We sell coding kits to schools, where pupils build a thing and then program it.
We need a wooden desktop robot with a lamp in a head that turns.

1. Volume: 1,500 a year.
2. Programs must read a knob and the light in the room. They must turn the head, dim the lamp and sound a tone.
3. The head turns at least 80° each way from straight ahead, and goes from side to side within 0.5 s.
4. It shares a desk with a keyboard: at most 130 mm wide, 160 mm high and 115 mm deep with the head turned, USB leads not counted. Mass at most 250 g.
5. It runs on 5 V and 5 W at most. It takes the USB-A to micro-B leads of our other kits, from a school computer and from a 5 V, 2 A power bank. It may draw 100 mA at most from the computer, and must never feed power back into it.
6. Pupils are rough. A hand leans on top of the head with 50 N, in the middle or at the middle of the front edge. A thumb pushes the knob's shaft straight in with 30 N, and fingers twist it against its end stop with 0.3 N·m.
7. Pupils build it, take it apart and build it again with ordinary hand tools and no glue. Worn parts are changed in the classroom.
8. Pupils will put plugs in the wrong sockets. Nothing may be damaged by that.
9. Add-on boards must swap with our other kits: 30 mm square, held by two M3 screws 20 mm apart, on a 10 mm hole pitch.
10. The front carries the kit's mark of four stylised letters: a wedge, a circle, a step and a bar.
11. It is used and stored in dry classrooms.
12. Parts and making together should cost no more than 25 euros.

---

The loads come from hands, not from the work. The head carries only a lamp and a sensor, so turning it is easy. The hard case is 50 N at the front edge of the head's top, because that tilts whatever the head turns on. The second hard need is that children take the robot apart again and again, and the third is 25 euros.

**Two boxes from one sheet**

I make two boxes, a body and a smaller open-fronted head, from 3 mm birch plywood. Glued finger joints would be stiffest, but they can't come apart. Corner blocks with screws would add eight pieces to a box. Tabs through slots, with a screw and a captive nut at four places per box, need no extra piece. The front, rear and head back have tabs only and are trapped by their neighbours.

All the wood is laser-cut. A router would need a cutter thinner than the 2.65 mm nut pockets, and would be slow at 1,500 sets. The rectangles round all 25 wooden pieces add up to about 0.05 m², so the sheet is cheap. Sheets vary in thickness, so each slot is 0.25 mm larger than its tab. Walls stand 3 mm past the plates, which leaves 2.9 mm of wood outside each slot.

A nut bears on (5.5 − 3.2) × 3 = 6.9 mm² of plywood. At 0.07 N·m an M3 screw pulls about 0.07 / (0.2 × 0.003) = 117 N, or 17 MPa there. I take that torque as the limit.

The body is 78 mm wide, so a 70 mm controller fits behind it, and 68 mm deep. It stands on the side walls, whose straight lower edges begin 28 mm ahead of the pan axis. The roof's front edge is 24.8 mm ahead, so a hand pressing there doesn't tip the robot.

**The neck**

A stepper would need a driver and a homing switch. A micro servo has its gears, position sensor and driver in one cheap case. I choose a 13 g one with metal gears, since pupils will turn the head by hand. The head is about 60 g at some 30 mm radius, or 5 × 10⁻⁵ kg·m². Reaching 600°/s (10.5 rad/s) in 0.05 s takes 0.01 N·m. The servo gives 0.06 N·m steadily and 0.18 N·m stalled.

Screws through the servo's own ear holes would leave only 1.25 mm of plywood between hole and window. Instead the ears are clamped between the body's top and a small plate under it, by two M3 screws 36 mm apart.

The head's floor lies flat on an 18 mm round brass horn, held by four M2 × 5 screws in the horn's own threads. A plywood disc under the floor centres the horn. With 50 N at the front edge the floor tips over the flange's rim: 50 × (24.8 − 8.7) = 805 N·mm. The two far screws then pull about 28 N each, or 3.5 MPa under their heads. The horn's hub and the servo's output bush see the full 50 × 24.8 mm = 1.24 N·m. I estimate that this is about all a plastic hub could bear, and tapping screws would wear its holes at each rebuild. In the brass hub it makes 1240 / 29.4 mm³ = 42 MPa. The servo's own brass spline is thinner and sees 1240 / 7.4 mm³, or about 170 MPa. If that gives way, the hub lands on the servo's collar 0.2 mm below.

A turntable ring 60 mm across would take that load without tilt. But its height would have to match the horn's, in a sheet that may be a quarter of a millimetre off, or it would either rub or do nothing. It also adds pieces. I leave it out for cost, which leaves the lean to the servo's spline and output bush, with no margin for rough pupils. That stays open. Before release the horn must pass a test at 1.24 N·m together with the horn screw, the spline and the servo's output bush.

The horn screw can only go in once the head is in place. So the light board, roof and floor each have a 4.5 mm hole on the pan axis, which passes the screw's 4 mm head and a driver. The lamp's tip stays 4.9 mm behind the axis, clear of that path.

**Boards and leads**

Knob and buzzer sit on the side walls, the lamp inside the head and the light sensor on its roof, where the wood shades it from the lamp. Each board stands on 3 mm spacers, because its solder tails reach 1.6 mm below it. The body's side walls and the head's back carry holes at 10 mm pitch, so other boards fit too. One M3 × 12 screw serves 22 places. The head's boards get lock nuts.

Inside the body, the controller's sockets would be out of fingers' reach. I stand it outside the rear wall with every socket facing back. The servo's lead comes out through a window under it.

Leads can't run through the pan axis, since a servo's output isn't hollow, and a slip ring would cost too much. Each of the head's two leads is tied to the head's back wall and again to a lug on the body's top. Between the ties they lie in free loops of 72 and 80 mm, which have to span 51 and 62 mm at most.

The stalled servo takes 0.8 A, far above the computer's 100 mA. So there are two micro-B sockets. The computer feeds only logic and modules, about 60 mA. The power bank alone feeds the servo, through a 1.5 A resettable fuse, and the firmware cuts a stall after half a second. Diodes keep the bank's current out of the computer. All four module ports share one pin-out, with 1 kΩ in each signal. The servo's plug is 8.2 mm wide at its nose and can't enter a module port of 5.8 mm.

Both USB sockets take the same plug, so the computer's lead can land in the power socket, where the servo could draw 0.8 A from the computer. The socket's two data lines tell what is plugged in: a power bank joins them or holds both above 1 V, while a computer holds each down with about 15 kΩ. I pull D+ up to the socket's own 5 V through 150 kΩ, and D− down through 1 MΩ. On a bank that joins them, D− stands at 5 × 1000 / 1150 = 4.3 V. On a computer D+ reaches only 5 × 15 / 165 = 0.45 V, too little to pass for a device, and D− stays at 0.7 V or less. The firmware keeps the servo off unless D− is over 1 V. A lead without data wires keeps it off too.

**Building and mending**

The controller goes on the rear wall, and the servo and its plate under the top. Front and rear stand in the floor, the top goes on their tabs, and the sides close the box. The head is built round its floor and horn, pushed on at mid travel and screwed from above. The head's leads are then tied to the lug, and the controller's plugs go in last. To change the servo, the head and one side wall come off, which opens the way to both nuts of its plate.

**Against the brief**

- Volume: met. Laser cutting needs no tooling, and all else is bought or ordinary board work.
- Functions: met, with four modules and the servo.
- Turn: met. Spline and screw places set the head within 2.2° of straight ahead, so the shorter side still reaches about 88°.
- Side to side: 180 / 600 = 0.3 s unloaded; to be tested. On a smooth desk so light a body may twitch when the head starts; the firmware must then start it gently.
- Size: met, at 116 mm wide, 142 mm high and about 100 mm deep with the head turned.
- Mass: met, at an estimated 180 g.
- Power: met, 5 V × 0.86 A = 4.3 W. Back-feed: met, as each socket feeds the logic through its own diode, and only the power socket feeds the servo. Computer current: met at about 60 mA in its own socket, and also in the power socket while the computer is awake, since D− then stays below the 1 V that the servo needs. It is missed if the lead is in the power socket and the computer's own socket poses as a charger while the computer sleeps: the servo can then draw up to 0.8 A from it. Before release the power socket must be tested with computers and power banks. I must also ask the buyer whether the 100 mA holds for such a charging socket; if so, the servo needs its own battery. With both leads in their right sockets, the head doesn't turn without the power bank.
- 50 N on the head: to be tested. With the load in the middle the body's top sees 19 MPa, which birch plywood bears along its face grain but not across it, so that grain must be set from side to side. The hand meets the light board first, so the head's walls must rise past it. At the front edge the roof, the servo's output and the body's top are all in question, also with the head turned. A rear corner of the head is 43 mm from the axis, and 50 N there would overload the servo's spline, at 50 × 43 / 7.4 = 290 MPa. The head needs a bearing outside the servo, which isn't in the model yet.
- 30 N on the knob: met in the board, 300 N·mm / 10 mm³ = 30 MPa at the screw line, where FR4 bears some 300; the potentiometer itself is to be tested. The robot slides unless the other hand holds it.
- 0.3 N·m on the knob: 15 N at each board screw; the potentiometer's own stop is to be tested.
- Hand tools, no glue: met. Ties are cut and replaced, a spare servo must come with its plug fitted, and a pupil who tightens past 0.07 N·m, or 0.05 N·m on the horn's screws, can crush the wood. So repeated rebuilding isn't met yet: the T-slots need wider nuts and the horn's screws need washers.
- Wrong plugs: met for the modules and the servo, since a wrong module port draws 5 V / 1 kΩ = 5 mA at most from a pin, and a module's plug misses the pins of the servo's socket; to be tested for the two USB leads changed over.
- Add-on boards and letters: met, with 30 mm boards on screws 20 mm apart, and four openings through the front.
- Dry classroom: met, with bare wood. Both boxes are open to dust.
- Cost: not costed; parts and making must be priced against the 25 euros before release. One sheet thickness, no tooling and one common screw serve it. The brass horn adds to it, since servos come with plastic ones, and so will the head's bearing.

design.py (build123d, millimetres) builds the pieces and their assembly, and ends with product, the parts list, where each made piece names the folder of its shop programs. Part 1 of 2:

FILE: design.py
"""Wooden desktop coding robot: a plywood body, and a lamp head that pans on a micro servo."""

from types import SimpleNamespace

from build123d import *


# Plywood and its joints
PLY = 3  # birch plywood
PLAY = 0.25  # a slot is this much larger than its tab: it takes a sheet 8% thick
RIM = 3  # walls stand this far past the plates that they hold
CORNER = 2  # corners that hands meet
LEAD_IN = 0.5  # chamfer on each tab
TAB = 8  # tabs of plates and head back
PANEL_TAB = 12  # tabs of body front and rear
BOLT_HOLE = 3.4  # clearance for M3
T_LENGTH, T_WIDTH = 10.5, 3.2  # a T-slot's channel
T_NUT_AT = 4  # from a plate's edge to the face that its nut bears on
NUT_AF, NUT_H = 5.5, 2.4  # ISO 4032 M3
T_POCKET = (NUT_H + PLAY, NUT_AF + PLAY)
PANEL_GAP = 0.2  # at edges that no screw draws up
GRID, GRID_HOLE = 10, 3.5  # square holes that take M3

# Body
BODY_W, BODY_H = 78, 72
BODY_D = 68
BODY_Y = 4  # its middle, behind the pan axis
BODY_INNER = BODY_W - 2 * PLY
PANEL_H = BODY_H - 2 * (RIM + PLY)
PANEL_Y = BODY_D / 2 - RIM - PLY / 2  # front and rear, from the middle
PLATE_Z = BODY_H / 2 - RIM - PLY / 2  # floor and top, from the middle
BODY_TAB_PITCH = 36
BODY_BACK = BODY_Y + BODY_D / 2  # rear edge of floor and top
TOP_Z = BODY_H - RIM  # upper face of the top
SIDE_GRID = (5, 5)  # columns and rows
SIDE_GRID_Z = 37
OPENING_H, OPENING_SPAN = 14, 46  # band of four openings in the front
OPENING_WEDGE_W, OPENING_BAR_W = 10, 7
OPENING_STEP_X, OPENING_STEP_W, OPENING_STEP_NOTCH = 3.5, 10, 2.5
WINDOW, WINDOW_Z, WINDOW_R = (50, 42), 33, 4  # in the rear; the servo's lead leaves through it, under the controller
LUG, LUG_TIE = (20, 10), 5  # on the top's rear edge, and its two holes behind that edge: the head's leads are tied down here

# Head
HEAD_W, HEAD_H = 64, 60
HEAD_D = 54
HEAD_FRONT = -25
HEAD_Z = 76  # lower edge of its walls
HEAD_INNER = HEAD_W - 2 * PLY
HOOD_D = HEAD_D - RIM - PLY  # floor and roof end at the back wall
HOOD_Y = HEAD_FRONT + HOOD_D / 2
BACK_Y = HEAD_FRONT + HOOD_D  # front face of the back wall
HOOD_Z = HEAD_H / 2 - RIM - PLY / 2  # floor and roof, from the middle
HEAD_MID_Z = HEAD_Z + HEAD_H / 2
HEAD_FLOOR_Z = HEAD_Z + RIM  # underside of the floor
ROOF_Z = HEAD_Z + HEAD_H - RIM  # upper face of the roof
HEAD_TAB_PITCH = 28
BACK_GRID = (5, 6)
LEAD_NOTCH, LEAD_NOTCH_X = (14, 5.5), (-15, 6.5)  # in the floor's rear edge, for the two ties and the lamp's lead
DRIVER_HOLE = 4.5  # in light board, roof and floor: the horn screw goes down through them on a PH0 driver
FLANGE_SCREW_HOLE = 2.4  # clearance for M2
DISC_D, DISC_BOLT_Y = 37, 13.5

# Micro servo, 13 g, to its catalogue sheet: z = 0 under its ears, its long end at -x
SERVO_L, SERVO_W = 22.8, 12.2
SERVO_UP, SERVO_DOWN = 6.8, 15.9  # case above and below the ears' underside
SERVO_EARS, SERVO_EAR_T, SERVO_EAR_PITCH, SERVO_EAR_HOLE = 32.3, 2.5, 27.8, 2
SERVO_OFFSET = 5.3  # from the output to the middle of the case
SERVO_COLLAR_D, SERVO_COLLAR_H = 11.6, 4
SERVO_GEAR_D, SERVO_GEAR_X = 5.6, 6.6  # second round cover
SERVO_LEAD_Z, SERVO_SEAMS = 4 - SERVO_DOWN, (3.6, -10.2)
SPLINE_D, SPLINE_ROOT, SPLINE_TEETH, SPLINE_H = 4.8, 4.3, 21, 3  # 21-tooth micro servo spline
SPLINE_THREAD = 4  # depth of its M2 thread
SPLINE_TOP = SERVO_UP + SERVO_COLLAR_H + SPLINE_H
SPLINE_LEAD_IN = 0.3  # on the spline's end and in the horn's socket
HORN_HUB_D = 7.2
HORN_D, HORN_T, HORN_WEB, HORN_SOCKET = 18, 2, 1.7, 2.8  # round horn: flange, web over the spline, depth on the spline
HORN_HOLE_R, HORN_HOLES, HORN_HOLE_D = 6.5, 4, 2  # M2 threads through its flange

# Neck: two screws clamp the servo's ears between the body's top and a plate under it
SERVO_Z = TOP_Z - PLY - SERVO_EAR_T
SERVO_PLAY = 0.5  # windows are this much larger than the case
SERVO_PLATE, SERVO_BOLT_PITCH = (22, 47), 36  # the screws pass close by the ears' ends
SERVO_NOTCH = (4, 1.2)  # lets the servo's lead through

# Modules: z = 0 under the board, screws toward +y, socket toward -y
PCB_T, PCB_HOLE = 1.6, 3.2
MODULE, MODULE_R = 30, 5
MODULE_HOLES = [(-GRID, GRID), (GRID, GRID)]
SPACER_D = 10
SOCKET_Y = -9.5  # pin row of a module's socket
LAMP_Z, LED_Y = HEAD_MID_Z + GRID / 2, 1
LIGHT_Y = -3  # the roof module's middle
LDR_Y = -3  # on its board, clear of the driver hole
SIDE_MODULE_Y = BODY_Y - GRID
LED_D, LED_H, LED_FLANGE_D, LED_FLANGE_H, LED_PITCH, LED_HOLE = 10, 13.5, 11, 2, 2.54, 0.9
BUZZER_D, BUZZER_H, BUZZER_PITCH, BUZZER_HOLE = 14, 5.5, 10, 1
LDR_D, LDR_W, LDR_T, LDR_LIFT, LDR_PITCH, LDR_HOLE = 5.1, 4.3, 2, 1, 3.4, 0.8
POT_W, POT_L, POT_LOW, POT_TOP = 9.8, 11, 3.3, 7.5  # 9 mm potentiometer
POT_COLLAR_D, POT_COLLAR_TOP = 7.6, 9.3
POT_SHAFT_D, POT_SHAFT_TOP = 6, 23
POT_FLAT, POT_FLAT_L = 4.5, 7  # D shaft, for a knob
POT_PIN_Y, POT_PIN_PITCH, POT_PIN_HOLE = 7.5, 2.5, 1
POT_LUG_Y, POT_LUG_PITCH, POT_LUG_HOLE = 0.5, 8.8, 2.2
POT_TURN = 280
TAIL = 3.2  # leads reach this far below a board's upper face
PIN = 0.5  # a square lead

# JST connectors, three poles. offset: from the pins to the housing's middle; keys: the plug's ribs, which run in slots of the shroud
PH = SimpleNamespace(pitch=2, pin=PIN, pin_top=5, hole=0.75, offset=0.55, keys=1, key_w=3,
                     shroud=(7.9, 4.5, 6), nose=(5.8, 3.3, 4.8), flange=(7.8, 4.5, 2))  # JST PH, for the modules
XH = SimpleNamespace(pitch=2.5, pin=0.64, pin_top=6, hole=0.95, offset=0.5, keys=2, key_w=1.25,
                     shroud=(9.9, 5.75, 7), nose=(8.2, 4.1, 4.7), flange=(9.8, 5.7, 2.8))  # JST XH, for the servo alone
PLUG_GRIP = 0.04  # a plug is this much wider than its socket
PH_SIDE_Y = -0.25  # a side-entry shroud's back, from its pin row
PH_SIDE_Z = PH.shroud[1] / 2 + PH.offset  # its contacts above the board
PH_CHEEK = (0.8, 1.6)

# Controller: it stands on spacers outside the body's rear, sockets outward; z = 0 under the board, +y up
CONTROLLER, CONTROLLER_R = (70, 40), 3
CONTROLLER_HOLES = [(x, y) for x in (-30, 30) for y in (-15, 15)]
CONTROLLER_Z = 44  # its middle
PORT_X, PORT_Y, SOCKET_ROW = 31, 6, -16  # module ports on both side edges; USB along the lower edge
PORTS = {"buzzer": (PORT_X, -PORT_Y, 90), "light": (PORT_X, PORT_Y, 90),
         "lamp": (-PORT_X, PORT_Y, -90), "knob": (-PORT_X, -PORT_Y, -90)}  # x, y and turn
SERVO_PORT = (-6, -15.5)  # between the USB sockets
USB_PORTS = {"computer": (6, SOCKET_ROW), "power": (-20, SOCKET_ROW)}
USB_SHELL = (7.5, 2.5, 6.2)  # upright micro-B socket
USB_PINS = [(k * 0.65, -0.78 if k % 2 else 0.22) for k in range(-2, 3)]
USB_PIN, USB_PIN_HOLE, USB_LEG_PITCH, USB_LEG_HOLE = 0.2, 0.44, 7.15, 1.35
MICRO_B, MICRO_B_IN, MICRO_B_OUT, MICRO_B_GRIP = (6.85, 1.8), 5, 6.5, (10.6, 7, 11)  # USB micro-B plug
USB_A, USB_A_OUT, USB_A_GRIP = (12, 4.5), 12, (16, 8, 19)  # USB-A plug
USB_CABLE_D, USB_RELIEF_L = 3.5, 9
USB_A_AT = [((2, 50), 90), ((-2, 70), -90)]  # where the two lie on the table, and their turn
SWITCH, SWITCH_AT = (8.6, 4.4, 4.5), (-14, 14)
SWITCH_LEVER, SWITCH_TRAVEL, SWITCH_SEAT = (2, 1.5, 5), 2, 1
SWITCH_PITCH, SWITCH_HOLE, SWITCH_LEG_PITCH, SWITCH_LEG_HOLE = 2, 0.8, 8.2, 1.5

# Fasteners and leads
SCREW = dict(d=3, length=12, head_d=5.6, head_h=2.4, point=0.36, tip_d=2.3)  # ISO 7045 M3x12
DISC_SCREW = dict(SCREW, length=10)  # ISO 7045 M3x10: the lamp's plug comes out above its tip
HORN_SCREW = dict(d=2, length=5, head_d=4, head_h=1.6, point=0.24, tip_d=1.5)  # ISO 7045 M2x5, for the horn's flange too
LOCK_NUT_H, LOCK_NUT_COLLAR = 4, (5.2, 4.4)  # ISO 10511 M3
WIRE_D, WIRE_PITCH = 1.1, 1.2
TIE_W, TIE_T, TIE_HEAD = 2.5, 1, (3.6, 5, 4.7)
TIE_Z = LAMP_Z - 3 * GRID  # the back wall's lowest row of holes, behind the floor's notches
LIGHT_TIE_AT = (-1.5 * GRID, BACK_Y, TIE_Z)  # round a web of that row
LAMP_TIE_AT = (GRID / 2, BACK_Y + PLY, TIE_Z)
NECK_TIE_AT = (0, BODY_BACK + LUG_TIE, TOP_Z - PLY)  # round the lug's web

ON = (Align.CENTER, Align.CENTER, Align.MIN)
UNDER = (Align.CENTER, Align.CENTER, Align.MAX)


def tabs(places, width, rotation=0):
    """Tabs through a wall, each centred on that wall's inner face, with lead-in corners."""
    x, y = PLY, width / 2
    corners = [(x, y - LEAD_IN), (x - LEAD_IN, y), (LEAD_IN - x, y), (-x, y - LEAD_IN)]
    with places:
        Polygon(*corners, *[(-u, -v) for u, v in corners], align=None, rotation=rotation)


def slots(places, width, rotation=0):
    """Slots for such tabs, lying along x."""
    with places:
        Rectangle(width + PLAY, PLY + PLAY, rotation=rotation, mode=Mode.SUBTRACT)


def t_slots(width):
    """A screw channel and a nut pocket in the middle of a plate's left and right edge."""
    with GridLocations(width - T_LENGTH, 0, 2, 1):
        Rectangle(T_LENGTH, T_WIDTH, mode=Mode.SUBTRACT)
    with GridLocations(width - 2 * T_NUT_AT - T_POCKET[0], 0, 2, 1):
        Rectangle(*T_POCKET, mode=Mode.SUBTRACT)


def holes(places, d):
    with places:
        Circle(d / 2, mode=Mode.SUBTRACT)


def grid(columns, rows, y=0):
    with Locations((0, y)), GridLocations(GRID, GRID, columns, rows):
        Rectangle(GRID_HOLE, GRID_HOLE, mode=Mode.SUBTRACT)


def body_plate_outline():
    """Floor and top: tabs and T-slots to the sides, slots for front and rear."""
    Rectangle(BODY_INNER, BODY_D)
    tabs(GridLocations(BODY_INNER, BODY_TAB_PITCH, 2, 2), TAB)
    t_slots(BODY_INNER)
    slots(GridLocations(0, 2 * PANEL_Y, 1, 2), PANEL_TAB)


def body_panel_outline():
    """Front and rear: one tab on each edge."""
    Rectangle(BODY_INNER - 2 * PANEL_GAP, PANEL_H - 2 * PANEL_GAP)
    tabs(GridLocations(BODY_INNER, 0, 2, 1), PANEL_TAB)
    tabs(GridLocations(0, PANEL_H, 1, 2), PANEL_TAB, rotation=90)


def hood_plate_outline():
    """The head's floor and roof: tabs and T-slots to the sides."""
    Rectangle(HEAD_INNER, HOOD_D - 2 * PANEL_GAP)
    tabs(GridLocations(HEAD_INNER, HEAD_TAB_PITCH, 2, 2), TAB)
    t_slots(HEAD_INNER)


def servo_window(y):
    """The window for the servo's case, and the two screws of its plate."""
    with Locations((0, y)):
        Rectangle(SERVO_W + SERVO_PLAY, SERVO_L + SERVO_PLAY, mode=Mode.SUBTRACT)
        holes(GridLocations(0, SERVO_BOLT_PITCH, 1, 2), BOLT_HOLE)


def horn_holes():
    """The places of the four screws that hold the horn's flange."""
    return PolarLocations(HORN_HOLE_R, HORN_HOLES, start_angle=45)


def make_body_side():
    with BuildPart() as side:
        with BuildSketch():
            RectangleRounded(BODY_D, BODY_H, CORNER)
            slots(GridLocations(BODY_TAB_PITCH, 2 * PLATE_Z, 2, 2), TAB)
            slots(GridLocations(2 * PANEL_Y, 0, 2, 1), PANEL_TAB, rotation=90)
            holes(GridLocations(0, 2 * PLATE_Z, 1, 2), BOLT_HOLE)
            grid(*SIDE_GRID, y=SIDE_GRID_Z - BODY_H / 2)
        extrude(amount=PLY)
    return side.part


def make_body_floor():
    with BuildPart() as floor:
        with BuildSketch():
            body_plate_outline()
        extrude(amount=PLY)
    return floor.part


def make_body_top():
    with BuildPart() as top:
        with BuildSketch():
            body_plate_outline()
            servo_window(SERVO_OFFSET - BODY_Y)
            with Locations((0, (BODY_D + LUG[1] - CORNER) / 2)):
                RectangleRounded(LUG[0], LUG[1] + CORNER, CORNER)
            grid(2, 1, y=BODY_D / 2 + LUG_TIE)
        extrude(amount=PLY)
    return top.part


def make_body_front():
    left, high = -OPENING_SPAN / 2, OPENING_H / 2
    step_right, step_mid = OPENING_STEP_X + OPENING_STEP_W, OPENING_STEP_X + OPENING_STEP_W / 2
    with BuildPart() as front:
        with BuildSketch():
            body_panel_outline()
            # four openings right through the panel, in the shapes of stylised letters: a wedge, a circle, a step and a bar
            Polygon((left, -high), (left + OPENING_WEDGE_W, -high), (left, high), align=None, mode=Mode.SUBTRACT)
            holes(Locations((left + OPENING_WEDGE_W + high, 0)), OPENING_H)
            Polygon((OPENING_STEP_X, -high), (step_mid, -high), (step_mid, 0), (step_right, 0), (step_right - OPENING_STEP_NOTCH, high / 2),
                    (step_right, high), (OPENING_STEP_X, high), align=None, mode=Mode.SUBTRACT)
            with Locations((-left - OPENING_BAR_W / 2, 0)):
                Rectangle(OPENING_BAR_W, OPENING_H, mode=Mode.SUBTRACT)
        extrude(amount=PLY)
    return front.part


def make_body_rear():
    with BuildPart() as rear:
        with BuildSketch():
            body_panel_outline()
            with Locations((0, WINDOW_Z - BODY_H / 2)):
                RectangleRounded(*WINDOW, WINDOW_R, mode=Mode.SUBTRACT)
            with Locations((0, CONTROLLER_Z - BODY_H / 2)):
                holes(Locations(*CONTROLLER_HOLES), BOLT_HOLE)
        extrude(amount=PLY)
    return rear.part


def make_servo_plate():
    with BuildPart() as plate:
        with BuildSketch():
            RectangleRounded(*SERVO_PLATE, CORNER)
            servo_window(0)
            with Locations((0, -(SERVO_L + SERVO_PLAY) / 2)):
                Rectangle(SERVO_NOTCH[0], 2 * SERVO_NOTCH[1], mode=Mode.SUBTRACT)
        extrude(amount=PLY)
    return plate.part


def make_head_side():
    with BuildPart() as side:
        with BuildSketch():
            RectangleRounded(HEAD_D, HEAD_H, CORNER)
            with Locations(((HOOD_D - HEAD_D) / 2, 0)):
                slots(GridLocations(HEAD_TAB_PITCH, 2 * HOOD_Z, 2, 2), TAB)
                holes(GridLocations(0, 2 * HOOD_Z, 1, 2), BOLT_HOLE)
            with Locations((HEAD_D / 2 - RIM - PLY / 2, 0)):
                slots(GridLocations(0, HEAD_TAB_PITCH, 1, 2), TAB, rotation=90)
        extrude(amount=PLY)
    return side.part


def make_head_floor():
    with BuildPart() as floor:
        with BuildSketch():
            hood_plate_outline()
            with Locations((0, -HOOD_Y)):  # the pan axis
                Circle(DRIVER_HOLE / 2, mode=Mode.SUBTRACT)
                holes(horn_holes(), FLANGE_SCREW_HOLE)
                holes(GridLocations(0, 2 * DISC_BOLT_Y, 1, 2), BOLT_HOLE)
            with Locations(*[(x, HOOD_D / 2) for x in LEAD_NOTCH_X]):
                RectangleRounded(LEAD_NOTCH[0], 2 * LEAD_NOTCH[1], CORNER, mode=Mode.SUBTRACT)
        extrude(amount=PLY)
    return floor.part


def make_head_roof():
    with BuildPart() as roof:
        with BuildSketch():
            hood_plate_outline()
            with Locations((0, LIGHT_Y - HOOD_Y)), Locations(*MODULE_HOLES):
                Rectangle(GRID_HOLE, GRID_HOLE, mode=Mode.SUBTRACT)
            holes(Locations((0, -HOOD_Y)), DRIVER_HOLE)
        extrude(amount=PLY)
    return roof.part


def make_head_back():
    with BuildPart() as back:
        with BuildSketch():
            Rectangle(HEAD_INNER - 2 * PANEL_GAP, HEAD_H)
            tabs(GridLocations(HEAD_INNER, HEAD_TAB_PITCH, 2, 2), TAB)
            grid(*BACK_GRID)
        extrude(amount=PLY)
    return back.part


def make_horn_disc():
    with BuildPart() as disc:
        with BuildSketch():
            Circle(DISC_D / 2)
            Circle((HORN_D + PLAY) / 2, mode=Mode.SUBTRACT)  # centres the horn under the floor
            holes(GridLocations(0, 2 * DISC_BOLT_Y, 1, 2), BOLT_HOLE)
        extrude(amount=PLY)
    return disc.part


def make_module_spacer():
    with BuildPart() as spacer:
        with BuildSketch():
            Circle(SPACER_D / 2)
            Circle(BOLT_HOLE / 2, mode=Mode.SUBTRACT)
        extrude(amount=PLY)
    return spacer.part


def pin_row(x, y, pitch, count):
    return Locations(*[(x + (k - (count - 1) / 2) * pitch, y) for k in range(count)])


def module_outline():
    RectangleRounded(MODULE, MODULE, MODULE_R)
    holes(Locations(*MODULE_HOLES), PCB_HOLE)
    holes(pin_row(0, SOCKET_Y, PH.pitch, 3), PH.hole)


def make_lamp_board():
    with BuildPart() as board:
        with BuildSketch():
            module_outline()
            holes(pin_row(0, LED_Y, LED_PITCH, 2), LED_HOLE)
        extrude(amount=PCB_T)
    return board.part


def make_light_board():
    with BuildPart() as board:
        with BuildSketch():
            module_outline()
            holes(pin_row(0, LDR_Y, LDR_PITCH, 2), LDR_HOLE)
            holes(Locations((0, -LIGHT_Y)), DRIVER_HOLE)
        extrude(amount=PCB_T)
    return board.part


def make_buzzer_board():
    with BuildPart() as board:
        with BuildSketch():
            module_outline()
            holes(pin_row(0, 0, BUZZER_PITCH, 2), BUZZER_HOLE)
        extrude(amount=PCB_T)
    return board.part


def make_knob_board():
    with BuildPart() as board:
        with BuildSketch():
            module_outline()
            holes(pin_row(0, POT_PIN_Y, POT_PIN_PITCH, 3), POT_PIN_HOLE)
            holes(pin_row(0, POT_LUG_Y, POT_LUG_PITCH, 2), POT_LUG_HOLE)
        extrude(amount=PCB_T)
    return board.part


def make_controller():
    with BuildPart() as board:
        with BuildSketch():
            RectangleRounded(*CONTROLLER, CONTROLLER_R)
            holes(Locations(*CONTROLLER_HOLES), PCB_HOLE)
            with Locations(*[Location((x, y), turn) for x, y, turn in PORTS.values()]):
                holes(pin_row(0, 0, PH.pitch, 3), PH.hole)
            holes(pin_row(*SERVO_PORT, XH.pitch, 3), XH.hole)
            with Locations(*USB_PORTS.values()):
                holes(Locations(*USB_PINS), USB_PIN_HOLE)
                holes(pin_row(0, 0, USB_LEG_PITCH, 2), USB_LEG_HOLE)
            holes(pin_row(*SWITCH_AT, SWITCH_PITCH, 3), SWITCH_HOLE)
            holes(pin_row(*SWITCH_AT, SWITCH_LEG_PITCH, 2), SWITCH_LEG_HOLE)
        extrude(amount=PCB_T)
    return board.part


def spline_outline(play=0, rotation=0):
    """The servo's serrations."""
    points = [Vector((SPLINE_ROOT if k % 2 else SPLINE_D) / 2 + play, 0).rotate(Axis.Z, k * 180 / SPLINE_TEETH) for k in range(2 * SPLINE_TEETH)]
    Polygon(*points, align=None, rotation=rotation)


def make_servo_case():
    with BuildPart() as case:
        with BuildSketch(Plane.XY.offset(-SERVO_DOWN)), Locations((-SERVO_OFFSET, 0)):
            RectangleRounded(SERVO_L, SERVO_W, 0.6)
        extrude(amount=SERVO_DOWN + SERVO_UP)
        for z in SERVO_SEAMS:  # gear cover and bottom cap
            with BuildSketch(Plane.XY.offset(z)), Locations((-SERVO_OFFSET, 0)):
                Rectangle(SERVO_L + 1, SERVO_W + 1)
                Rectangle(SERVO_L - 0.5, SERVO_W - 0.5, mode=Mode.SUBTRACT)
            extrude(amount=0.25, mode=Mode.SUBTRACT)
        with BuildSketch(), Locations((-SERVO_OFFSET, 0)):
            RectangleRounded(SERVO_EARS, SERVO_W, 1)
            holes(GridLocations(SERVO_EAR_PITCH, 0, 2, 1), SERVO_EAR_HOLE)
        extrude(amount=SERVO_EAR_T)
        with BuildSketch(Plane.XY.offset(SERVO_UP)):
            Circle(SERVO_COLLAR_D / 2)
            with Locations((-SERVO_GEAR_X, 0)):
                Circle(SERVO_GEAR_D / 2)
        extrude(amount=SERVO_COLLAR_H)
        with Locations((0, 0, SERVO_UP + SERVO_COLLAR_H)):
            Hole(SPLINE_D / 2 + 0.03, SERVO_COLLAR_H)  # output bush
        with Locations((SERVO_L / 2 - SERVO_OFFSET, 0, SERVO_LEAD_Z)):
            Box(2, 3 * WIRE_PITCH + 0.4, WIRE_D + 0.4, mode=Mode.SUBTRACT)  # the lead comes out here
    return case.part


def make_servo_output():
    with BuildPart() as output:
        with Locations((0, 0, SERVO_UP)):
            Cylinder(SPLINE_D / 2, SERVO_COLLAR_H + SPLINE_H - HORN_SOCKET, align=ON)
        with BuildSketch(Plane.XY.offset(SPLINE_TOP - HORN_SOCKET)):
            spline_outline(rotation=90)
        extrude(amount=HORN_SOCKET - SPLINE_LEAD_IN)
        with Locations((0, 0, SPLINE_TOP)):
            Cone(SPLINE_ROOT / 2 - 0.05, SPLINE_ROOT / 2 - SPLINE_LEAD_IN, SPLINE_LEAD_IN, align=UNDER)
            Hole(HORN_SCREW["d"] / 2, SPLINE_THREAD)
    return output.part


def make_servo_horn():
    with BuildPart() as horn:  # z = 0 on the end of the spline
        with Locations((0, 0, HORN_WEB)):
            Cylinder(HORN_D / 2, HORN_T, align=UNDER)
        chamfer(horn.edges().sort_by(Axis.Z)[-1], SPLINE_LEAD_IN)
        Cylinder(HORN_HUB_D / 2, HORN_SOCKET, align=UNDER)
        with BuildSketch():
            spline_outline(play=0.02)
        extrude(amount=-HORN_SOCKET, mode=Mode.SUBTRACT)
        with Locations((0, 0, -HORN_SOCKET)):
            Cone(SPLINE_D / 2 + SPLINE_LEAD_IN, SPLINE_D / 2 - SPLINE_LEAD_IN, 2 * SPLINE_LEAD_IN, align=ON, mode=Mode.SUBTRACT)
        Hole(HORN_SCREW["d"] / 2 + 0.1)
        with horn_holes():
            Hole(HORN_HOLE_D / 2)
    return horn.part


def make_led():
    with BuildPart() as led:
        Cylinder(LED_D / 2, LED_H, align=ON)
        fillet(led.edges().sort_by(Axis.Z)[-1], LED_D / 2 - 0.05)
        Cylinder(LED_FLANGE_D / 2, LED_FLANGE_H, align=ON)
        with pin_row(0, 0, LED_PITCH, 2):
            Box(PIN, PIN, TAIL, align=UNDER)
    return led.part


def make_buzzer():
    with BuildPart() as buzzer:
        Cylinder(BUZZER_D / 2, BUZZER_H, align=ON)
        fillet(buzzer.edges().sort_by(Axis.Z)[-1], 0.6)
        with Locations((0, 0, BUZZER_H)):
            Hole(1, 2)  # sound hole
        with pin_row(0, 0, BUZZER_PITCH, 2):
            Cylinder(0.4, TAIL, align=UNDER)
    return buzzer.part


def make_photoresistor():
    with BuildPart() as cell:
        with BuildSketch(Plane.XY.offset(LDR_LIFT)):
            Circle(LDR_D / 2)
            Rectangle(LDR_D, LDR_W, mode=Mode.INTERSECT)
        extrude(amount=LDR_T)
        with Locations((0, 0, LDR_LIFT)), pin_row(0, 0, LDR_PITCH, 2):
            Box(PIN, PIN, LDR_LIFT + TAIL, align=UNDER)
    return cell.part


def make_potentiometer_body():
    with BuildPart() as body:
        with BuildSketch(Plane.XY.offset(POT_LOW)):
            RectangleRounded(POT_W, POT_L, 0.8)
        extrude(amount=POT_TOP - POT_LOW)
        with Locations((0, 0, POT_TOP)):
            Cylinder(POT_COLLAR_D / 2, POT_COLLAR_TOP - POT_TOP, align=ON)
        with Locations((0, POT_PIN_Y / 2, POT_LOW)):
            Box(POT_W - 2, POT_PIN_Y + PIN, 1.2, align=ON)  # the track's board, with the pins riveted on
        with Locations((0, 0, POT_LOW)), pin_row(0, POT_PIN_Y, POT_PIN_PITCH, 3):
            Box(0.8, PIN, POT_LOW + TAIL, align=UNDER)
        with pin_row(0, POT_LUG_Y, POT_W + 0.2, 2):  # the frame's legs stand on the board
            Box(1, 4, POT_TOP, align=ON)
            Box(PIN, 1.2, TAIL, align=UNDER)
        with Locations((0, 0, POT_COLLAR_TOP)):
            Hole(POT_SHAFT_D / 2 + 0.04, POT_COLLAR_TOP - POT_LOW - 1)
    return body.part


def make_potentiometer_shaft():
    with BuildPart() as shaft:
        with Locations((0, 0, POT_SHAFT_TOP)):
            Cylinder(POT_SHAFT_D / 2, POT_SHAFT_TOP - POT_LOW - 1, align=UNDER)
        chamfer(shaft.edges().sort_by(Axis.Z)[-1], 0.5)
        with Locations((0, -POT_FLAT, POT_SHAFT_TOP)):
            Box(POT_SHAFT_D, POT_SHAFT_D, POT_FLAT_L, align=UNDER, mode=Mode.SUBTRACT)
    return shaft.part


def shroud(jst):
    """A keyed shroud round three pins, open toward +z."""
    floor = jst.shroud[2] - jst.nose[2]
    with Locations((0, -jst.offset)):
        Box(*jst.shroud, align=ON)
    with Locations((0, -jst.offset, floor)):
        Box(*jst.nose, align=ON, mode=Mode.SUBTRACT)
    with Locations((0, 0, floor)), pin_row(0, 0, 2 * jst.pitch, jst.keys):
        Box(jst.key_w + PLAY, *jst.nose[1:], align=(Align.CENTER, Align.MIN, Align.MIN), mode=Mode.SUBTRACT)
    with pin_row(0, 0, jst.pitch, 3):
        Box(jst.pin, jst.pin, jst.pin_top, align=ON)


def upright_socket(jst):
    with BuildPart() as socket:
        shroud(jst)
        with pin_row(0, 0, jst.pitch, 3):
            Box(jst.pin, jst.pin, TAIL, align=UNDER)
    return socket.part


def make_top_socket():
    return upright_socket(PH)


def make_servo_socket():
    return upright_socket(XH)


SIDE_ENTRY = Location((0, PH_SIDE_Y, PH_SIDE_Z), (90, 0, 0))


def make_side_socket():
    with BuildPart() as socket:
        with Locations(SIDE_ENTRY):
            shroud(PH)
        with pin_row(0, PH_SIDE_Y + PH_CHEEK[1] / 2, PH.shroud[0] - PH_CHEEK[0], 2):
            Box(*PH_CHEEK, PH.shroud[1], align=ON)
        with Locations((0, 0, -TAIL)), pin_row(0, 0, PH.pitch, 3):
            Box(PH.pin, PH.pin, TAIL + PH_SIDE_Z + PH.pin / 2, align=ON)
    return socket.part


def keyed_plug(jst):
    with BuildPart() as plug:  # z = 0 at the back of the shroud that it sits in
        with Locations((0, -jst.offset, jst.shroud[2])):
            Box(jst.nose[0] + PLUG_GRIP, *jst.nose[1:], align=UNDER)
        chamfer(plug.edges().group_by(Axis.Z)[0], 0.3)
        with Locations((0, -jst.offset, jst.shroud[2])):
            Box(*jst.flange, align=ON)
        with Locations((0, 0, jst.shroud[2])), pin_row(0, 0, 2 * jst.pitch, jst.keys):
            Box(jst.key_w, jst.flange[1] / 2 - jst.offset, jst.nose[2] - 0.6, align=(Align.CENTER, Align.MIN, Align.MAX))
        with pin_row(0, 0, jst.pitch, 3):
            Box(jst.pin, jst.pin, jst.pin_top + PLAY, align=ON, mode=Mode.SUBTRACT)  # crimp contacts
        with Locations((0, 0, jst.shroud[2] + jst.flange[2])), pin_row(0, 0, jst.pitch, 3):
            Hole(WIRE_D / 2 + 0.1, 1)
    return plug.part


def make_plug():
    return keyed_plug(PH)


def make_servo_plug():
    return keyed_plug(XH)


def make_usb_socket():
    with BuildPart() as socket:  # its mouth faces +z
        with BuildSketch():
            RectangleRounded(*USB_SHELL[:2], 0.5)
        extrude(amount=USB_SHELL[2])
        with Locations((0, 0, USB_SHELL[2])):
            Box(*MICRO_B, MICRO_B_IN, align=UNDER, mode=Mode.SUBTRACT)
        with Locations(*USB_PINS):
            Box(USB_PIN, USB_PIN, TAIL, align=UNDER)
        with pin_row(0, 0, USB_LEG_PITCH, 2):
            Box(0.3, 1, TAIL, align=UNDER)
    return socket.part


def usb_grip(wide, high, long):
    """A moulded grip behind z = 0, with its strain relief."""
    with BuildPart() as grip:
        with BuildSketch():
            RectangleRounded(wide, high, 2)
        extrude(amount=-long)
        fillet(grip.edges().group_by(Axis.Z)[0], 1)
        with Locations((0, 0, -long)):
            Cone(USB_CABLE_D / 2 + 0.4, USB_CABLE_D / 2 + 1.2, USB_RELIEF_L, align=UNDER)
    return grip.part


def make_micro_b_grip():
    return usb_grip(*MICRO_B_GRIP)


def make_micro_b_shell():
    with BuildPart() as shell:
        Box(MICRO_B[0] + PLUG_GRIP, MICRO_B[1], MICRO_B_OUT, align=ON)
        chamfer(shell.edges().group_by(Axis.Z)[-1], 0.2)
    return shell.part


def make_usb_a_grip():
    return usb_grip(*USB_A_GRIP)


def make_usb_a_shell():
    with BuildPart() as shell:
        with BuildSketch():
            RectangleRounded(*USB_A, 0.5)
        extrude(amount=USB_A_OUT)
        with Locations((0, 1, USB_A_OUT)):
            Box(USB_A[0] - 0.6, 1.9, 9, align=UNDER, mode=Mode.SUBTRACT)
    return shell.part


def make_switch_body():
    with BuildPart() as body:  # its lever points to +z
        Box(*SWITCH, align=ON)
        with Locations((0, 0, SWITCH[2])):
            Box(SWITCH_LEVER[0] + SWITCH_TRAVEL, SWITCH_LEVER[1] + 0.1, SWITCH_SEAT, align=UNDER, mode=Mode.SUBTRACT)
        with pin_row(0, 0, SWITCH_PITCH, 3):
            Box(PIN, PIN, TAIL, align=UNDER)
        with pin_row(0, 0, SWITCH_LEG_PITCH, 2):
            Box(0.4, 1.2, TAIL, align=UNDER)
    return body.part


def make_switch_lever():
    with BuildPart() as lever:  # switched on
        with Locations((SWITCH_TRAVEL / 2, 0, SWITCH[2] - SWITCH_SEAT)):
            Box(*SWITCH_LEVER, align=ON)
    return lever.part


def hexagon(height):
    """A length of hexagon with turned ends."""
    with BuildPart() as bar:
        Cylinder(0.59 * NUT_AF, height, align=ON)
        chamfer(bar.edges().filter_by(GeomType.CIRCLE), 0.08 * NUT_AF)
        with BuildSketch():
            RegularPolygon(NUT_AF / 2, 6, major_radius=False)
        extrude(amount=height, mode=Mode.INTERSECT)
    return bar.part


def make_nut():
    with BuildPart() as nut:
        add(hexagon(NUT_H))
        Hole(SCREW["d"] / 2)
    return nut.part


def make_lock_nut():
    with BuildPart() as nut:
        add(hexagon(NUT_H))
        with Locations((0, 0, NUT_H)):
            Cone(LOCK_NUT_COLLAR[0] / 2, LOCK_NUT_COLLAR[1] / 2, LOCK_NUT_H - NUT_H, align=ON)
        Hole(SCREW["d"] / 2)
    return nut.part


def closed_tie(leads, head_y):
    """A tie drawn round the web between two grid holes and the leads that lie on it, its tail cut off. The web lies from y = 0 to PLY."""
    web, deep = GRID - GRID_HOLE, PLY + leads * WIRE_PITCH
    with BuildPart() as tie:
        with BuildSketch(), Locations((0, deep / 2)):
            RectangleRounded(web + 2 * TIE_T, deep + 2 * TIE_T, TIE_T)
            Rectangle(web, deep, mode=Mode.SUBTRACT)
        extrude(amount=TIE_W / 2, both=True)
        with Locations((-(web + TIE_HEAD[0]) / 2, head_y)):
            Box(*TIE_HEAD)
    return tie.part


def make_cable_tie():
    return closed_tie(1, PLY + TIE_HEAD[1] / 2)


def make_neck_tie():
    return closed_tie(2, -TIE_HEAD[1] / 2)  # its head hangs under the lug, out of the leads' way


def pan_screw(d, length, head_d, head_h, point, tip_d):
    with BuildPart() as screw:
        with BuildSketch(Plane.XZ):
            with BuildLine():
                crown, rim = (0.28 * head_d, head_h), (head_d / 2, 0.45 * head_h)
                Polyline(crown, (0, head_h), (0, -length), (tip_d / 2, -length), (d / 2, point - length), (d / 2, 0), (head_d / 2, 0), rim)
                TangentArc(rim, crown, tangent=(0, 1))
            make_face()
        revolve(axis=Axis.Z)
        with Locations((0, 0, head_h)), PolarLocations(0, 2, angular_range=180):
            Box(0.5 * head_d, 0.12 * head_d, 0.55 * head_h, align=UNDER, mode=Mode.SUBTRACT)  # cross recess
    return screw.part


def make_screw():
    return pan_screw(**SCREW)


def make_disc_screw():
    return pan_screw(**DISC_SCREW)


def make_horn_screw():
    return pan_screw(**HORN_SCREW)


X, Y, Z = Vector(1, 0, 0), Vector(0, 1, 0), Vector(0, 0, 1)


def seat(at, up=Z, along=X):
    """The place of a piece whose z points up and whose x lies along."""
    return Plane(origin=at, x_dir=along, z_dir=up).location


def named(name, *numbers):
    return [f"{name}-{n}" for n in numbers]


def put(copies, way, travel=20):
    return {"put": [copies] if isinstance(copies, str) else copies, "from": list(way), "travel": travel}


def bolted(screws, nuts, head_side):
    """Screws from one side, then their nuts from the other."""
    return [put(screws, head_side), put(nuts, -head_side)]


def t_bolted(lower, upper, side):
    """A wall's two T-slots: each nut is held in its pocket from outside while its screw is started."""
    return [put(f"Nut-{lower}", -Z), put(f"Screw-{lower}", side), put(f"Nut-{upper}", Z), put(f"Screw-{upper}", side)]


def wire_end(plug, jst=PH):
    """Where a lead leaves a plug: point, way out, and the way from pole 1 to pole 3."""
    face = Plane(plug * Pos(0, 0, jst.shroud[2] + jst.flange[2]))
    return face.origin, face.z_dir, face.x_dir


def lead(start, stations, plug, jst=PH, start_pitch=PH.pitch):
    """Ground, 5 V and signal side by side, through stations (body, point, way, across) to a plug on the controller."""
    point, out, across = wire_end(plug, jst)
    route = [(*start, start_pitch), *[(*s, WIRE_PITCH) for s in stations], ("body", point, -out, across, jst.pitch)]
    wires = []
    for k, colour in enumerate(("#54341c plastic", "#9c5028 plastic", "#c48c48 plastic"), start=-1):
        through = []
        for body, point, way, across, pitch in route:
            way = Vector(way).normalized()
            across = (Vector(across) - way * way.dot(Vector(across))).normalized()
            through.append([body, list(Vector(point) + across * k * pitch), list(way)])
        wires.append({"d": WIRE_D, "finish": colour, "through": through})
    return wires

if __name__ == "__main__":
    body_side, head_side, module_spacer = make_body_side(), make_head_side(), make_module_spacer()
    screw, disc_screw, horn_screw, nut, lock_nut = make_screw(), make_disc_screw(), make_horn_screw(), make_nut(), make_lock_nut()
    side_socket, top_socket, plug, cable_tie = make_side_socket(), make_top_socket(), make_plug(), make_cable_tie()
    usb_socket, micro_b_shell, micro_b_grip = make_usb_socket(), make_micro_b_shell(), make_micro_b_grip()
    usb_a_shell, usb_a_grip = make_usb_a_shell(), make_usb_a_grip()

    servo = Pos(0, 0, SERVO_Z) * Rot(0, 0, -90)
    controller = seat((0, BODY_BACK - RIM + PLY, CONTROLLER_Z), Y, -X)
    knob = seat((BODY_W / 2 + PLY, SIDE_MODULE_Y, SIDE_GRID_Z), X, Z)
    buzzer = seat((-BODY_W / 2 - PLY, SIDE_MODULE_Y, SIDE_GRID_Z), -X, -Z)
    lamp = seat((0, BACK_Y - PLY, LAMP_Z), -Y)
    light = seat((0, LIGHT_Y, ROOF_Z + PLY))
    modules = [knob, buzzer, lamp, light]
    on_board = Pos(0, 0, PCB_T)
    side_sockets = [m * on_board * Pos(0, SOCKET_Y) for m in modules]
    top_sockets = [controller * on_board * Location((x, y), turn) for x, y, turn in PORTS.values()]
    servo_socket = controller * on_board * Pos(SERVO_PORT)
    module_plugs = [s * SIDE_ENTRY for s in side_sockets]
    usb_sockets = [controller * on_board * Pos(at) for at in USB_PORTS.values()]
    micro_b = [s * seat((0, 0, USB_SHELL[2] - MICRO_B_IN + MICRO_B_OUT), -Z) for s in usb_sockets]
    usb_a = [Pos(*at, USB_A_GRIP[1] / 2) * Rot(0, 0, turn) * Rot(90, 0, 0) for at, turn in USB_A_AT]
    switch = controller * on_board * Pos(SWITCH_AT)

    # Each screw: the seat of its head, and the grip from there to its nut. The plywood bears 0.07 N m on M3 screws; the horn's M2 screws take 0.05 N m.
    module_grip, wall_grip = PCB_T + 2 * PLY, PLY + T_NUT_AT
    plain_bolts = [
        *[(knob * on_board * Pos(hole), module_grip) for hole in MODULE_HOLES],  # 1, 2, knob module
        *[(buzzer * seat((*hole, -2 * PLY), -Z), module_grip) for hole in MODULE_HOLES],  # 3, 4, buzzer module
        *[(seat((way * BODY_W / 2, BODY_Y, BODY_H / 2 + z), X * way, Z), wall_grip) for z in (-PLATE_Z, PLATE_Z) for way in (-1, 1)],  # 5 to 8, body sides
        *[(seat((way * HEAD_W / 2, HOOD_Y, HEAD_MID_Z + z), X * way, Z), wall_grip) for z in (-HOOD_Z, HOOD_Z) for way in (-1, 1)],  # 9 to 12, head sides
        *[(Pos(0, SERVO_OFFSET + way * SERVO_BOLT_PITCH / 2, TOP_Z), 2 * PLY + SERVO_EAR_T) for way in (-1, 1)],  # 13, 14, servo plate
        *[(controller * on_board * Pos(hole), module_grip) for hole in CONTROLLER_HOLES],  # 15 to 18, controller
    ]
    locked_bolts = [(m * on_board * Pos(hole), module_grip) for m in (lamp, light) for hole in MODULE_HOLES]  # 19 to 22, lamp and light module
    disc_bolts = [(seat((0, way * DISC_BOLT_Y, HEAD_Z), -Z), 2 * PLY) for way in (-1, 1)]  # nuts 19 and 20

    assembly = Compound(children=[
        Pos(0, BODY_Y, RIM) * make_body_floor(),  # Body floor-1
        Pos(0, BODY_Y, TOP_Z - PLY) * make_body_top(),  # Body top-1
        seat((0, BODY_Y - PANEL_Y + PLY / 2, BODY_H / 2), -Y) * make_body_front(),  # Body front-1
        seat((0, BODY_Y + PANEL_Y + PLY / 2, BODY_H / 2), -Y) * make_body_rear(),  # Body rear-1
        *[seat((x, BODY_Y, BODY_H / 2), X, Y) * body_side for x in (-BODY_W / 2, BODY_INNER / 2)],  # Body side
        Pos(0, SERVO_OFFSET, SERVO_Z - PLY) * make_servo_plate(),  # Servo plate-1
        servo * make_servo_case(),  # Servo case-1
        servo * make_servo_output(),  # Servo output-1
        Pos(0, 0, SERVO_Z + SPLINE_TOP) * make_servo_horn(),  # Servo horn-1
        Pos(0, 0, SERVO_Z + SPLINE_TOP + HORN_WEB) * horn_screw,  # Horn screw-1
        *[Pos(0, 0, HEAD_FLOOR_Z + PLY) * hole * horn_screw for hole in horn_holes()],  # Flange screw
        Pos(0, 0, HEAD_Z) * make_horn_disc(),  # Horn disc-1
        Pos(0, HOOD_Y, HEAD_FLOOR_Z) * make_head_floor(),  # Head floor-1
        Pos(0, HOOD_Y, ROOF_Z - PLY) * make_head_roof(),  # Head roof-1
        seat((0, BACK_Y + PLY, HEAD_MID_Z), -Y) * make_head_back(),  # Head back-1
        *[seat((x, HEAD_FRONT + HEAD_D / 2, HEAD_MID_Z), X, Y) * head_side for x in (-HEAD_W / 2, HEAD_INNER / 2)],  # Head side
        *[m * Pos(*hole, -PLY) * module_spacer for m in modules for hole in MODULE_HOLES],  # Module spacer
        knob * make_knob_board(),  # Knob board-1
        knob * on_board * make_potentiometer_body(),  # Potentiometer body-1
        knob * on_board * make_potentiometer_shaft(),  # Potentiometer shaft-1
        buzzer * make_buzzer_board(),  # Buzzer board-1
        buzzer * on_board * make_buzzer(),  # Buzzer-1
        lamp * make_lamp_board(),  # Lamp board-1
        lamp * on_board * Pos(0, LED_Y) * make_led(),  # LED-1
        light * make_light_board(),  # Light board-1
        light * on_board * Pos(0, LDR_Y) * make_photoresistor(),  # Photoresistor-1
        controller * make_controller(),  # Controller-1
        *[controller * Pos(*hole, -PLY) * module_spacer for hole in CONTROLLER_HOLES],  # Module spacer
        *[place * usb_socket for place in usb_sockets],  # USB socket
        switch * make_switch_body(),  # Switch body-1
        switch * make_switch_lever(),  # Switch lever-1
        *[place * micro_b_shell for place in micro_b],  # Micro-B shell
        *[place * micro_b_grip for place in micro_b],  # Micro-B grip
        *[place * usb_a_shell for place in usb_a],  # USB-A shell
        *[place * usb_a_grip for place in usb_a],  # USB-A grip
        Pos(LIGHT_TIE_AT) * cable_tie,  # Cable tie-1
        seat(LAMP_TIE_AT, Z, -X) * cable_tie,  # Cable tie-2
        seat(NECK_TIE_AT, -Y) * make_neck_tie(),  # Neck tie-1
        *[place * side_socket for place in side_sockets],  # Side socket
        *[place * top_socket for place in top_sockets],  # Top socket
        servo_socket * make_servo_socket(),  # Servo socket-1
        *[place * plug for place in module_plugs],  # Module plug
        *[place * plug for place in top_sockets],  # Port plug
        servo_socket * make_servo_plug(),  # Servo plug-1
        *[place * screw for place, grip in plain_bolts + locked_bolts],  # Screw
        *[place * disc_screw for place, grip in disc_bolts],  # Disc screw
        *[place * seat((0, 0, -grip), -Z) * nut for place, grip in plain_bolts + disc_bolts],  # Nut
        *[place * seat((0, 0, -grip), -Z) * lock_nut for place, grip in locked_bolts],  # Lock nut
    ])

    port = dict(zip(PORTS, top_sockets))
    knob_end, buzzer_end, lamp_end, light_end = [wire_end(place) for place in module_plugs]
    on_roof = ROOF_Z + WIRE_D / 2 + 0.05
    loop_r = (light_end[0].Z - on_roof) / 2
    servo_exit = (servo * Pos(SERVO_L / 2 - SERVO_OFFSET - 1, 0, SERVO_LEAD_Z)).position
    light_on_lug = Vector(NECK_TIE_AT) + Z * (PLY + WIRE_PITCH / 2)
    lamp_on_lug = light_on_lug + Z * WIRE_PITCH
    micro_b_ends = [list((place * Pos(0, 0, -MICRO_B_GRIP[2] - USB_RELIEF_L)).position) for place in micro_b]
    usb_a_ends = [list((place * Pos(0, 0, -USB_A_GRIP[2] - USB_RELIEF_L)).position) for place in usb_a]

    servo_name = "hobby servo micro 13 g, metal gears 320:1, 0.18 N m, 4.8 to 6 V, 0.8 A"
    pot_name = "PCB potentiometer 9 mm, PTV09A type, 10k linear, 0.05 W, vertical, plastic D shaft"
    switch_name = "slide switch SPDT, 8.6 x 4.4, 2 mm travel, lever 4, 12 V 0.1 A"
    micro_b_name = "USB micro-B plug of a moulded lead, 5 V 2 A"
    usb_a_name = "USB-A plug of a moulded lead, 5 V 2 A"

    product = {
        "name": "Wooden desktop coding robot",
        "yearly": 1500,
        "pieces": {
            **{name: {"folder": name.lower().replace(" ", "_"), "material": "plywood", "finish": "plywood"} for name in (
                "Body floor", "Body top", "Body front", "Body rear", "Body side", "Servo plate",
                "Horn disc", "Head floor", "Head roof", "Head back", "Head side", "Module spacer")},
            **{name: {"folder": name.lower().replace(" ", "_"), "material": "FR4", "finish": "white plastic"} for name in (
                "Knob board", "Buzzer board", "Lamp board", "Light board")},
            "Controller": {"folder": "controller", "material": "FR4", "finish": "black plastic"},
            "Servo case": {"bought": servo_name, "material": "PA6-GF30", "finish": "black plastic", "grams": 12.7},
            "Servo output": {"bought": servo_name, "material": "brass", "finish": "brass", "grams": 0.7, "threads": [
                {"male": False, "d": 2, "pitch": 0.4, "from": [0, 0, SPLINE_TOP], "to": [0, 0, SPLINE_TOP - SPLINE_THREAD]}]},
            "Servo horn": {"bought": "round brass horn 18 mm for a 21-tooth micro spline, four M2 threads", "material": "brass", "finish": "brass", "grams": 4.5, "threads": [
                {"male": False, "d": 2, "pitch": 0.4, "from": list(hole.position + Z * HORN_WEB), "to": list(hole.position + Z * (HORN_WEB - HORN_T))}
                for hole in horn_holes()]},
            "Potentiometer body": {"bought": pot_name, "material": "zinc steel", "finish": "dark grey plastic", "grams": 1.6},
            "Potentiometer shaft": {"bought": pot_name, "material": "acetal (POM)", "finish": "black plastic", "grams": 0.7},
            "Buzzer": {"bought": "piezo buzzer 14 x 5.5, 5 V 3 mA", "material": "PBT-GF30", "finish": "black plastic", "grams": 1},
            "LED": {"bought": "green diffused LED, 10 mm round, 525 nm, 3 V, 30 mA at most", "material": "resin", "finish": "#1f6a24 plastic", "grams": 1.2},
            "Photoresistor": {"bought": "photoresistor GL5528, 5 mm, 10k at 10 lux", "material": "ceramic", "finish": "#c8783c plastic", "grams": 0.2},
            "USB socket": {"bought": "USB micro-B board socket, upright, 5 V 1.8 A", "material": "stainless steel 304", "finish": "nickel", "grams": 0.4},
            "Switch body": {"bought": switch_name, "material": "zinc steel", "finish": "zinc steel", "grams": 0.37},
            "Switch lever": {"bought": switch_name, "material": "acetal (POM)", "finish": "black plastic", "grams": 0.04},
            "Micro-B shell": {"bought": micro_b_name, "material": "stainless steel 304", "finish": "nickel", "grams": 0.25},
            "Micro-B grip": {"bought": micro_b_name, "material": "PVC", "finish": "black plastic", "grams": 1.5},
            "USB-A shell": {"bought": usb_a_name, "material": "stainless steel 304", "finish": "nickel", "grams": 1.3},
            "USB-A grip": {"bought": usb_a_name, "material": "PVC", "finish": "black plastic", "grams": 3.5},
            "Side socket": {"bought": "JST PH socket S3B-PH-K, 3 poles, side entry, 2 A", "material": "PA6", "finish": "#e0d6bc plastic", "grams": 0.2},
            "Top socket": {"bought": "JST PH socket B3B-PH-K, 3 poles, top entry, black, 2 A", "material": "PA6", "finish": "black plastic", "grams": 0.2},
            "Module plug": {"bought": "JST PH plug PHR-3, keyed, with crimp contacts, 2 A", "material": "PA6", "finish": "#e0d6bc plastic", "grams": 0.15},
            "Port plug": {"bought": "JST PH plug PHR-3, keyed, with crimp contacts, black, 2 A", "material": "PA6", "finish": "black plastic", "grams": 0.15},
            "Servo socket": {"bought": "JST XH socket B3B-XH-A, 3 poles, top entry, black, 3 A", "material": "PA6", "finish": "black plastic", "grams": 0.35},
            "Servo plug": {"bought": "JST XH plug XHP-3, keyed, with crimp contacts, black, 3 A", "material": "PA6", "finish": "black plastic", "grams": 0.3},
            **dict.fromkeys(("Cable tie", "Neck tie"), {
                "bought": "nylon cable tie, 2.5 wide, 80 N", "material": "PA6", "finish": "natural white nylon", "grams": 0.1, "flexible": True}),
            "Screw": {"bought": "ISO7045 M3x12", "finish": "zinc steel"},
            "Disc screw": {"bought": "ISO7045 M3x10", "finish": "zinc steel"},
            "Nut": {"bought": "ISO4032 M3", "finish": "zinc steel"},
            "Lock nut": {"bought": "ISO10511 M3", "finish": "zinc steel"},
            "Horn screw": {"bought": "ISO7045 M2x5", "finish": "zinc steel"},
            "Flange screw": {"bought": "ISO7045 M2x5", "finish": "zinc steel"},
        },
        "bodies": {
            "body": ["Body floor-1"],
            "head": ["Servo output-1", "Servo horn-1", "Horn screw-1", *named("Flange screw", 1, 2, 3, 4), "Horn disc-1", *named("Disc screw", 1, 2),
                     "Head floor-1", "Head roof-1", "Head back-1", *named("Cable tie", 1, 2), *named("Head side", 1, 2), *named("Module spacer", 5, 6, 7, 8),
                     "Lamp board-1", "LED-1", "Light board-1", "Photoresistor-1", *named("Side socket", 3, 4), *named("Module plug", 3, 4),
                     *named("Screw", 9, 10, 11, 12, 19, 20, 21, 22), *named("Nut", 9, 10, 11, 12, 19, 20), *named("Lock nut", 1, 2, 3, 4)],
            "knob": ["Potentiometer shaft-1"],
            "switch": ["Switch lever-1"],
        },
        "joins": [
            *[[f"Side socket-{n}", f"{board} board-1", "solder"] for n, board in enumerate(("Knob", "Buzzer", "Lamp", "Light"), start=1)],
            *[[part, "Controller-1", "solder"] for part in (*named("Top socket", 1, 2, 3, 4), "Servo socket-1", *named("USB socket", 1, 2), "Switch body-1")],
            ["Potentiometer body-1", "Knob board-1", "solder"],
            ["Buzzer-1", "Buzzer board-1", "solder"],
            ["LED-1", "Lamp board-1", "solder"],
            ["Photoresistor-1", "Light board-1", "solder"],
            *[[f"Module plug-{n}", f"Side socket-{n}", "press"] for n in (1, 2, 3, 4)],
            *[[f"Port plug-{n}", f"Top socket-{n}", "press"] for n in (1, 2, 3, 4)],
            ["Servo plug-1", "Servo socket-1", "press"],
            *[[f"Micro-B shell-{n}", f"USB socket-{n}", "press"] for n in (1, 2)],
            *[[tie, "Head back-1", "tie"] for tie in named("Cable tie", 1, 2)],
            ["Neck tie-1", "Body top-1", "tie"],
        ],
        "joints": [
            {"name": "pan", "type": "hinge", "on": "body", "moves": "head", "at": [0, 0, SERVO_Z + SPLINE_TOP], "axis": [0, 0, 1], "range": [-90, 90]},
            {"name": "knob", "type": "hinge", "on": "body", "moves": "knob", "at": list((knob * Pos(0, 0, PCB_T + POT_TOP)).position), "axis": [1, 0, 0],
             "range": [-POT_TURN / 2, POT_TURN / 2], "holds_by": ["Potentiometer shaft-1", "Potentiometer body-1"]},
            {"name": "power", "type": "slide", "on": "body", "moves": "switch", "at": list((switch * Pos(0, 0, SWITCH[2])).position), "axis": [-1, 0, 0],
             "range": [-SWITCH_TRAVEL, 0]},
        ],
        "stops": [{"joint": "power", "at": at, "between": ["Switch lever-1", "Switch body-1"]} for at in (-SWITCH_TRAVEL, 0)],
        # The head's floor lies flat on the horn's flange, which four M2 screws hold; they carry torque and tilt. The horn screw clamps only the horn to the spline.
        # There is no turntable: the servo's output bears the head, and under a hard lean the horn's hub lands on the servo's collar, 0.2 below it.
        # The horn goes on at mid travel: 21 teeth and four screw places set it within 2.2 degrees of straight ahead.
        # The firmware trims the rest, and sends no pulse beyond the servo's own 180 degrees.
        "drives": [{"joint": "pan", "by": ["Servo case-1", "Servo output-1"], "rated": 0.06, "peak": 0.18, "speed": 600, "brake": False}],
        "tools": [{"on": "LED-1", "at": list((lamp * Pos(0, LED_Y, PCB_T + LED_H)).position), "payload_kg": 0}],
        # Servo rail: 5.1 V, 2 A from a power bank or charger on the power socket J7 alone, over a short 20 AWG lead, a 1.5 A resettable fuse and a transistor
        #   that the processor turns on softly (PE6). A stalled servo takes 0.8 A and still has 4.8 V. The processor reads this current at a shunt (PF1):
        #   after 0.5 s over 0.5 A its firmware turns the transistor off, for 5 s at least. While the processor is in reset the transistor is off.
        #   J7's D+ has 150k up to J7's own 5 V, and its D- has 1M down to ground. A power bank joins the two or holds both up; a computer holds both down.
        #   The firmware turns the transistor on only while D- is over 1 V (PF4, across 10k).
        #   A sleeping computer whose socket poses as a charger passes too, and can then feed the servo.
        # Logic rail: 4.3 to 5 V, 60 mA from the computer on socket J1, or else from J7, each through a diode, then a 0.25 A resettable fuse and the
        #   slide switch's transistor. The processor runs at 8 MHz, on 3.4 V or more. No servo current comes from J1.
        # A TVS array behind J1 clamps the computer's two data lines and its 5 V against static discharge.
        # The processor's VBUS pin senses J1 itself, across 1k: it pulls up D+ only while the computer gives 5 V, so J7 feeds nothing back into it.
        # The switch cuts the logic rail and with it the servo rail; the robot has no brake and no stop button.
        # The four module ports are PH (2 A), all with one pin-out on the logic rail. The servo's is XH (3 A): its plug is too wide for a module port,
        #   and a module's plug misses its pins, so no swap puts the servo on the logic rail.
        # Each lead has ground, supply and signal in 26 AWG; each port has 1k in its signal, so a module in the wrong port draws 5 mA at most from a pin:
        #   servo, with its own driver and position sensor: pulses from PB5, socket J4, its lead cut short and given an XH plug
        #   lamp, 17 mA at most: PC6 and the transistor on its board, socket J5, lamp lead
        #   buzzer, 9 mA: PD0 and the transistor on its board, socket J2, buzzer lead
        #   potentiometer: analogue input PF7, socket J6, knob lead
        # The head's two leads are tied to its back wall and to the lug of the body's top. Between the ties each lies in a free loop above the top,
        # and passes no hole or edge: the lamp's is 72 long and spans 51 at most, the light's is 80 long and spans 62 at most.
        "cables": [
            *lead(("body", servo_exit, -Y, X), [
                ("body", (0, -8, servo_exit.Z), -Y, X),
                ("body", (6, -16, 47), (1, -0.3, -0.7), (0.3, 1, 0)),
                ("body", (19, -10, 34), (0.3, 0.8, -1), (-1, 0.4, 0)),
                ("body", (16, 14, 19), (-0.3, 1, -0.25), -X),
                ("body", (9, 37, 17), (-0.2, 1, 0), -X),
                ("body", (6, 51.5, 17), Y, -X),
                ("body", (6, 57, 22.5), Z, -X),
            ], servo_socket, XH, start_pitch=WIRE_PITCH),
            *lead(("head", *lamp_end), [
                ("head", Vector(LAMP_TIE_AT) + (-1, -PLY - WIRE_PITCH / 2, TIE_W / 2), -Z, X),
                ("head", (4, 22.4, 80), -Z, X),
                ("head", (7, 17, 74.4), (0.7, -1, -0.1), (1, 0.7, 0)),
                ("body", (17, 12.5, 73), (1, 0.1, -0.4), (-0.1, 1, 0)),
                ("body", (24.5, 23, 69.8), Y, -X),
                ("body", (19, 33, 72.6), (-1, 0.3, 0.4), (-0.3, -1, 0)),
                ("body", (7, 33, 73.6), (-1, 0.1, -0.25), -Y),
                ("body", lamp_on_lug - Y * TIE_W, Y, -X),
                ("body", lamp_on_lug + Y * TIE_W, Y, -X),
                ("body", (9, 54.5, 69.5), (1, 0.2, -0.25), (-0.2, 1, 0)),
                ("body", (23, 57, 64), (1, 0.1, -0.7), Y),
                ("body", (30, 56, 55), (0.3, -0.4, -1), (0, 1, -0.4)),
            ], port["lamp"]),
            *lead(("head", *light_end), [
                ("head", light_end[0] - (Y + Z) * loop_r, -Z, X),
                ("head", (0, light_end[0].Y, on_roof), Y, X),
                ("head", (-4.6, -12, on_roof), Y, X),
                ("head", (-4.6, -1, on_roof), Y, X),
                ("head", (-2.6, 7, on_roof), Y, X),
                ("head", (-2.6, 13, on_roof), Y, X),
                ("head", (-2.6, 24.5, 137.2), Y, X),
                ("head", (-3.5, 30, 130), (-0.2, -0.2, -1), X),
                ("head", (-6, 28, 108), (-0.25, 0, -1), X),
                ("head", (-12, 27.5, 91), (-0.4, 0, -1), X),
                ("head", Vector(LIGHT_TIE_AT) + (0, PLY + WIRE_PITCH / 2, TIE_W / 2), -Z, X),
                ("head", Vector(LIGHT_TIE_AT) + (0, PLY + WIRE_PITCH / 2, -TIE_W / 2), -Z, X),
                ("head", (-17, 26.7, 75.3), (-0.6, -0.1, -1), X),
                ("head", (-22.5, 21, 70.2), (-0.4, -1, -0.15), (1, -0.4, 0)),
                ("body", (-22, 8, 70.6), (0.4, -1, 0.25), (1, 0.4, 0)),
                ("body", (-15.5, 3.5, 72.8), X, Y),
                ("body", (-9, 11, 70), (0.1, 1, -0.15), -X),
                ("body", (-6.5, 28, 69.7), (0.4, 1, 0), (-1, 0.4, 0)),
                ("body", light_on_lug - Y * TIE_W, Y, -X),
                ("body", light_on_lug + Y * TIE_W, Y, -X),
                ("body", (-9, 54.5, 68.5), (-1, 0.2, -0.25), (-0.2, -1, 0)),
                ("body", (-23, 57, 63), (-1, 0.1, -0.7), -Y),
                ("body", (-30, 56, 55), (-0.3, -0.4, -1), (0, -1, 0.4)),
            ], port["light"]),
            *lead(("body", *knob_end), [
                ("body", (48, 21, 29), (0.3, 0.7, -1), (0, 1, 0.7)),
                ("body", (54, 29, 22), (1, 0.6, 0), (-0.5, 1, 0)),
                ("body", (61, 33, 31), (0, 0.2, 1), (-0.5, 1, 0)),
                ("body", (51, 41, 48), (-1, 0.8, 0.5), (0.5, 1, -0.6)),
                ("body", (43, 53, 46), (-0.5, 1, -0.8), (0, -0.3, -1)),
                ("body", (35.5, 57, 39.5), (-1, -0.2, -0.5), -Z),
            ], port["knob"]),
            *lead(("body", *buzzer_end), [
                ("body", (-45, 25, 39), Y, -Z),
                ("body", (-44, 37, 39.5), Y, (1, 0, -1)),
                ("body", (-43, 50, 39), (0.2, 1, -0.1), X),
                ("body", (-36.5, 57, 38), X, (0, -0.5, 1)),
            ], port["buzzer"]),
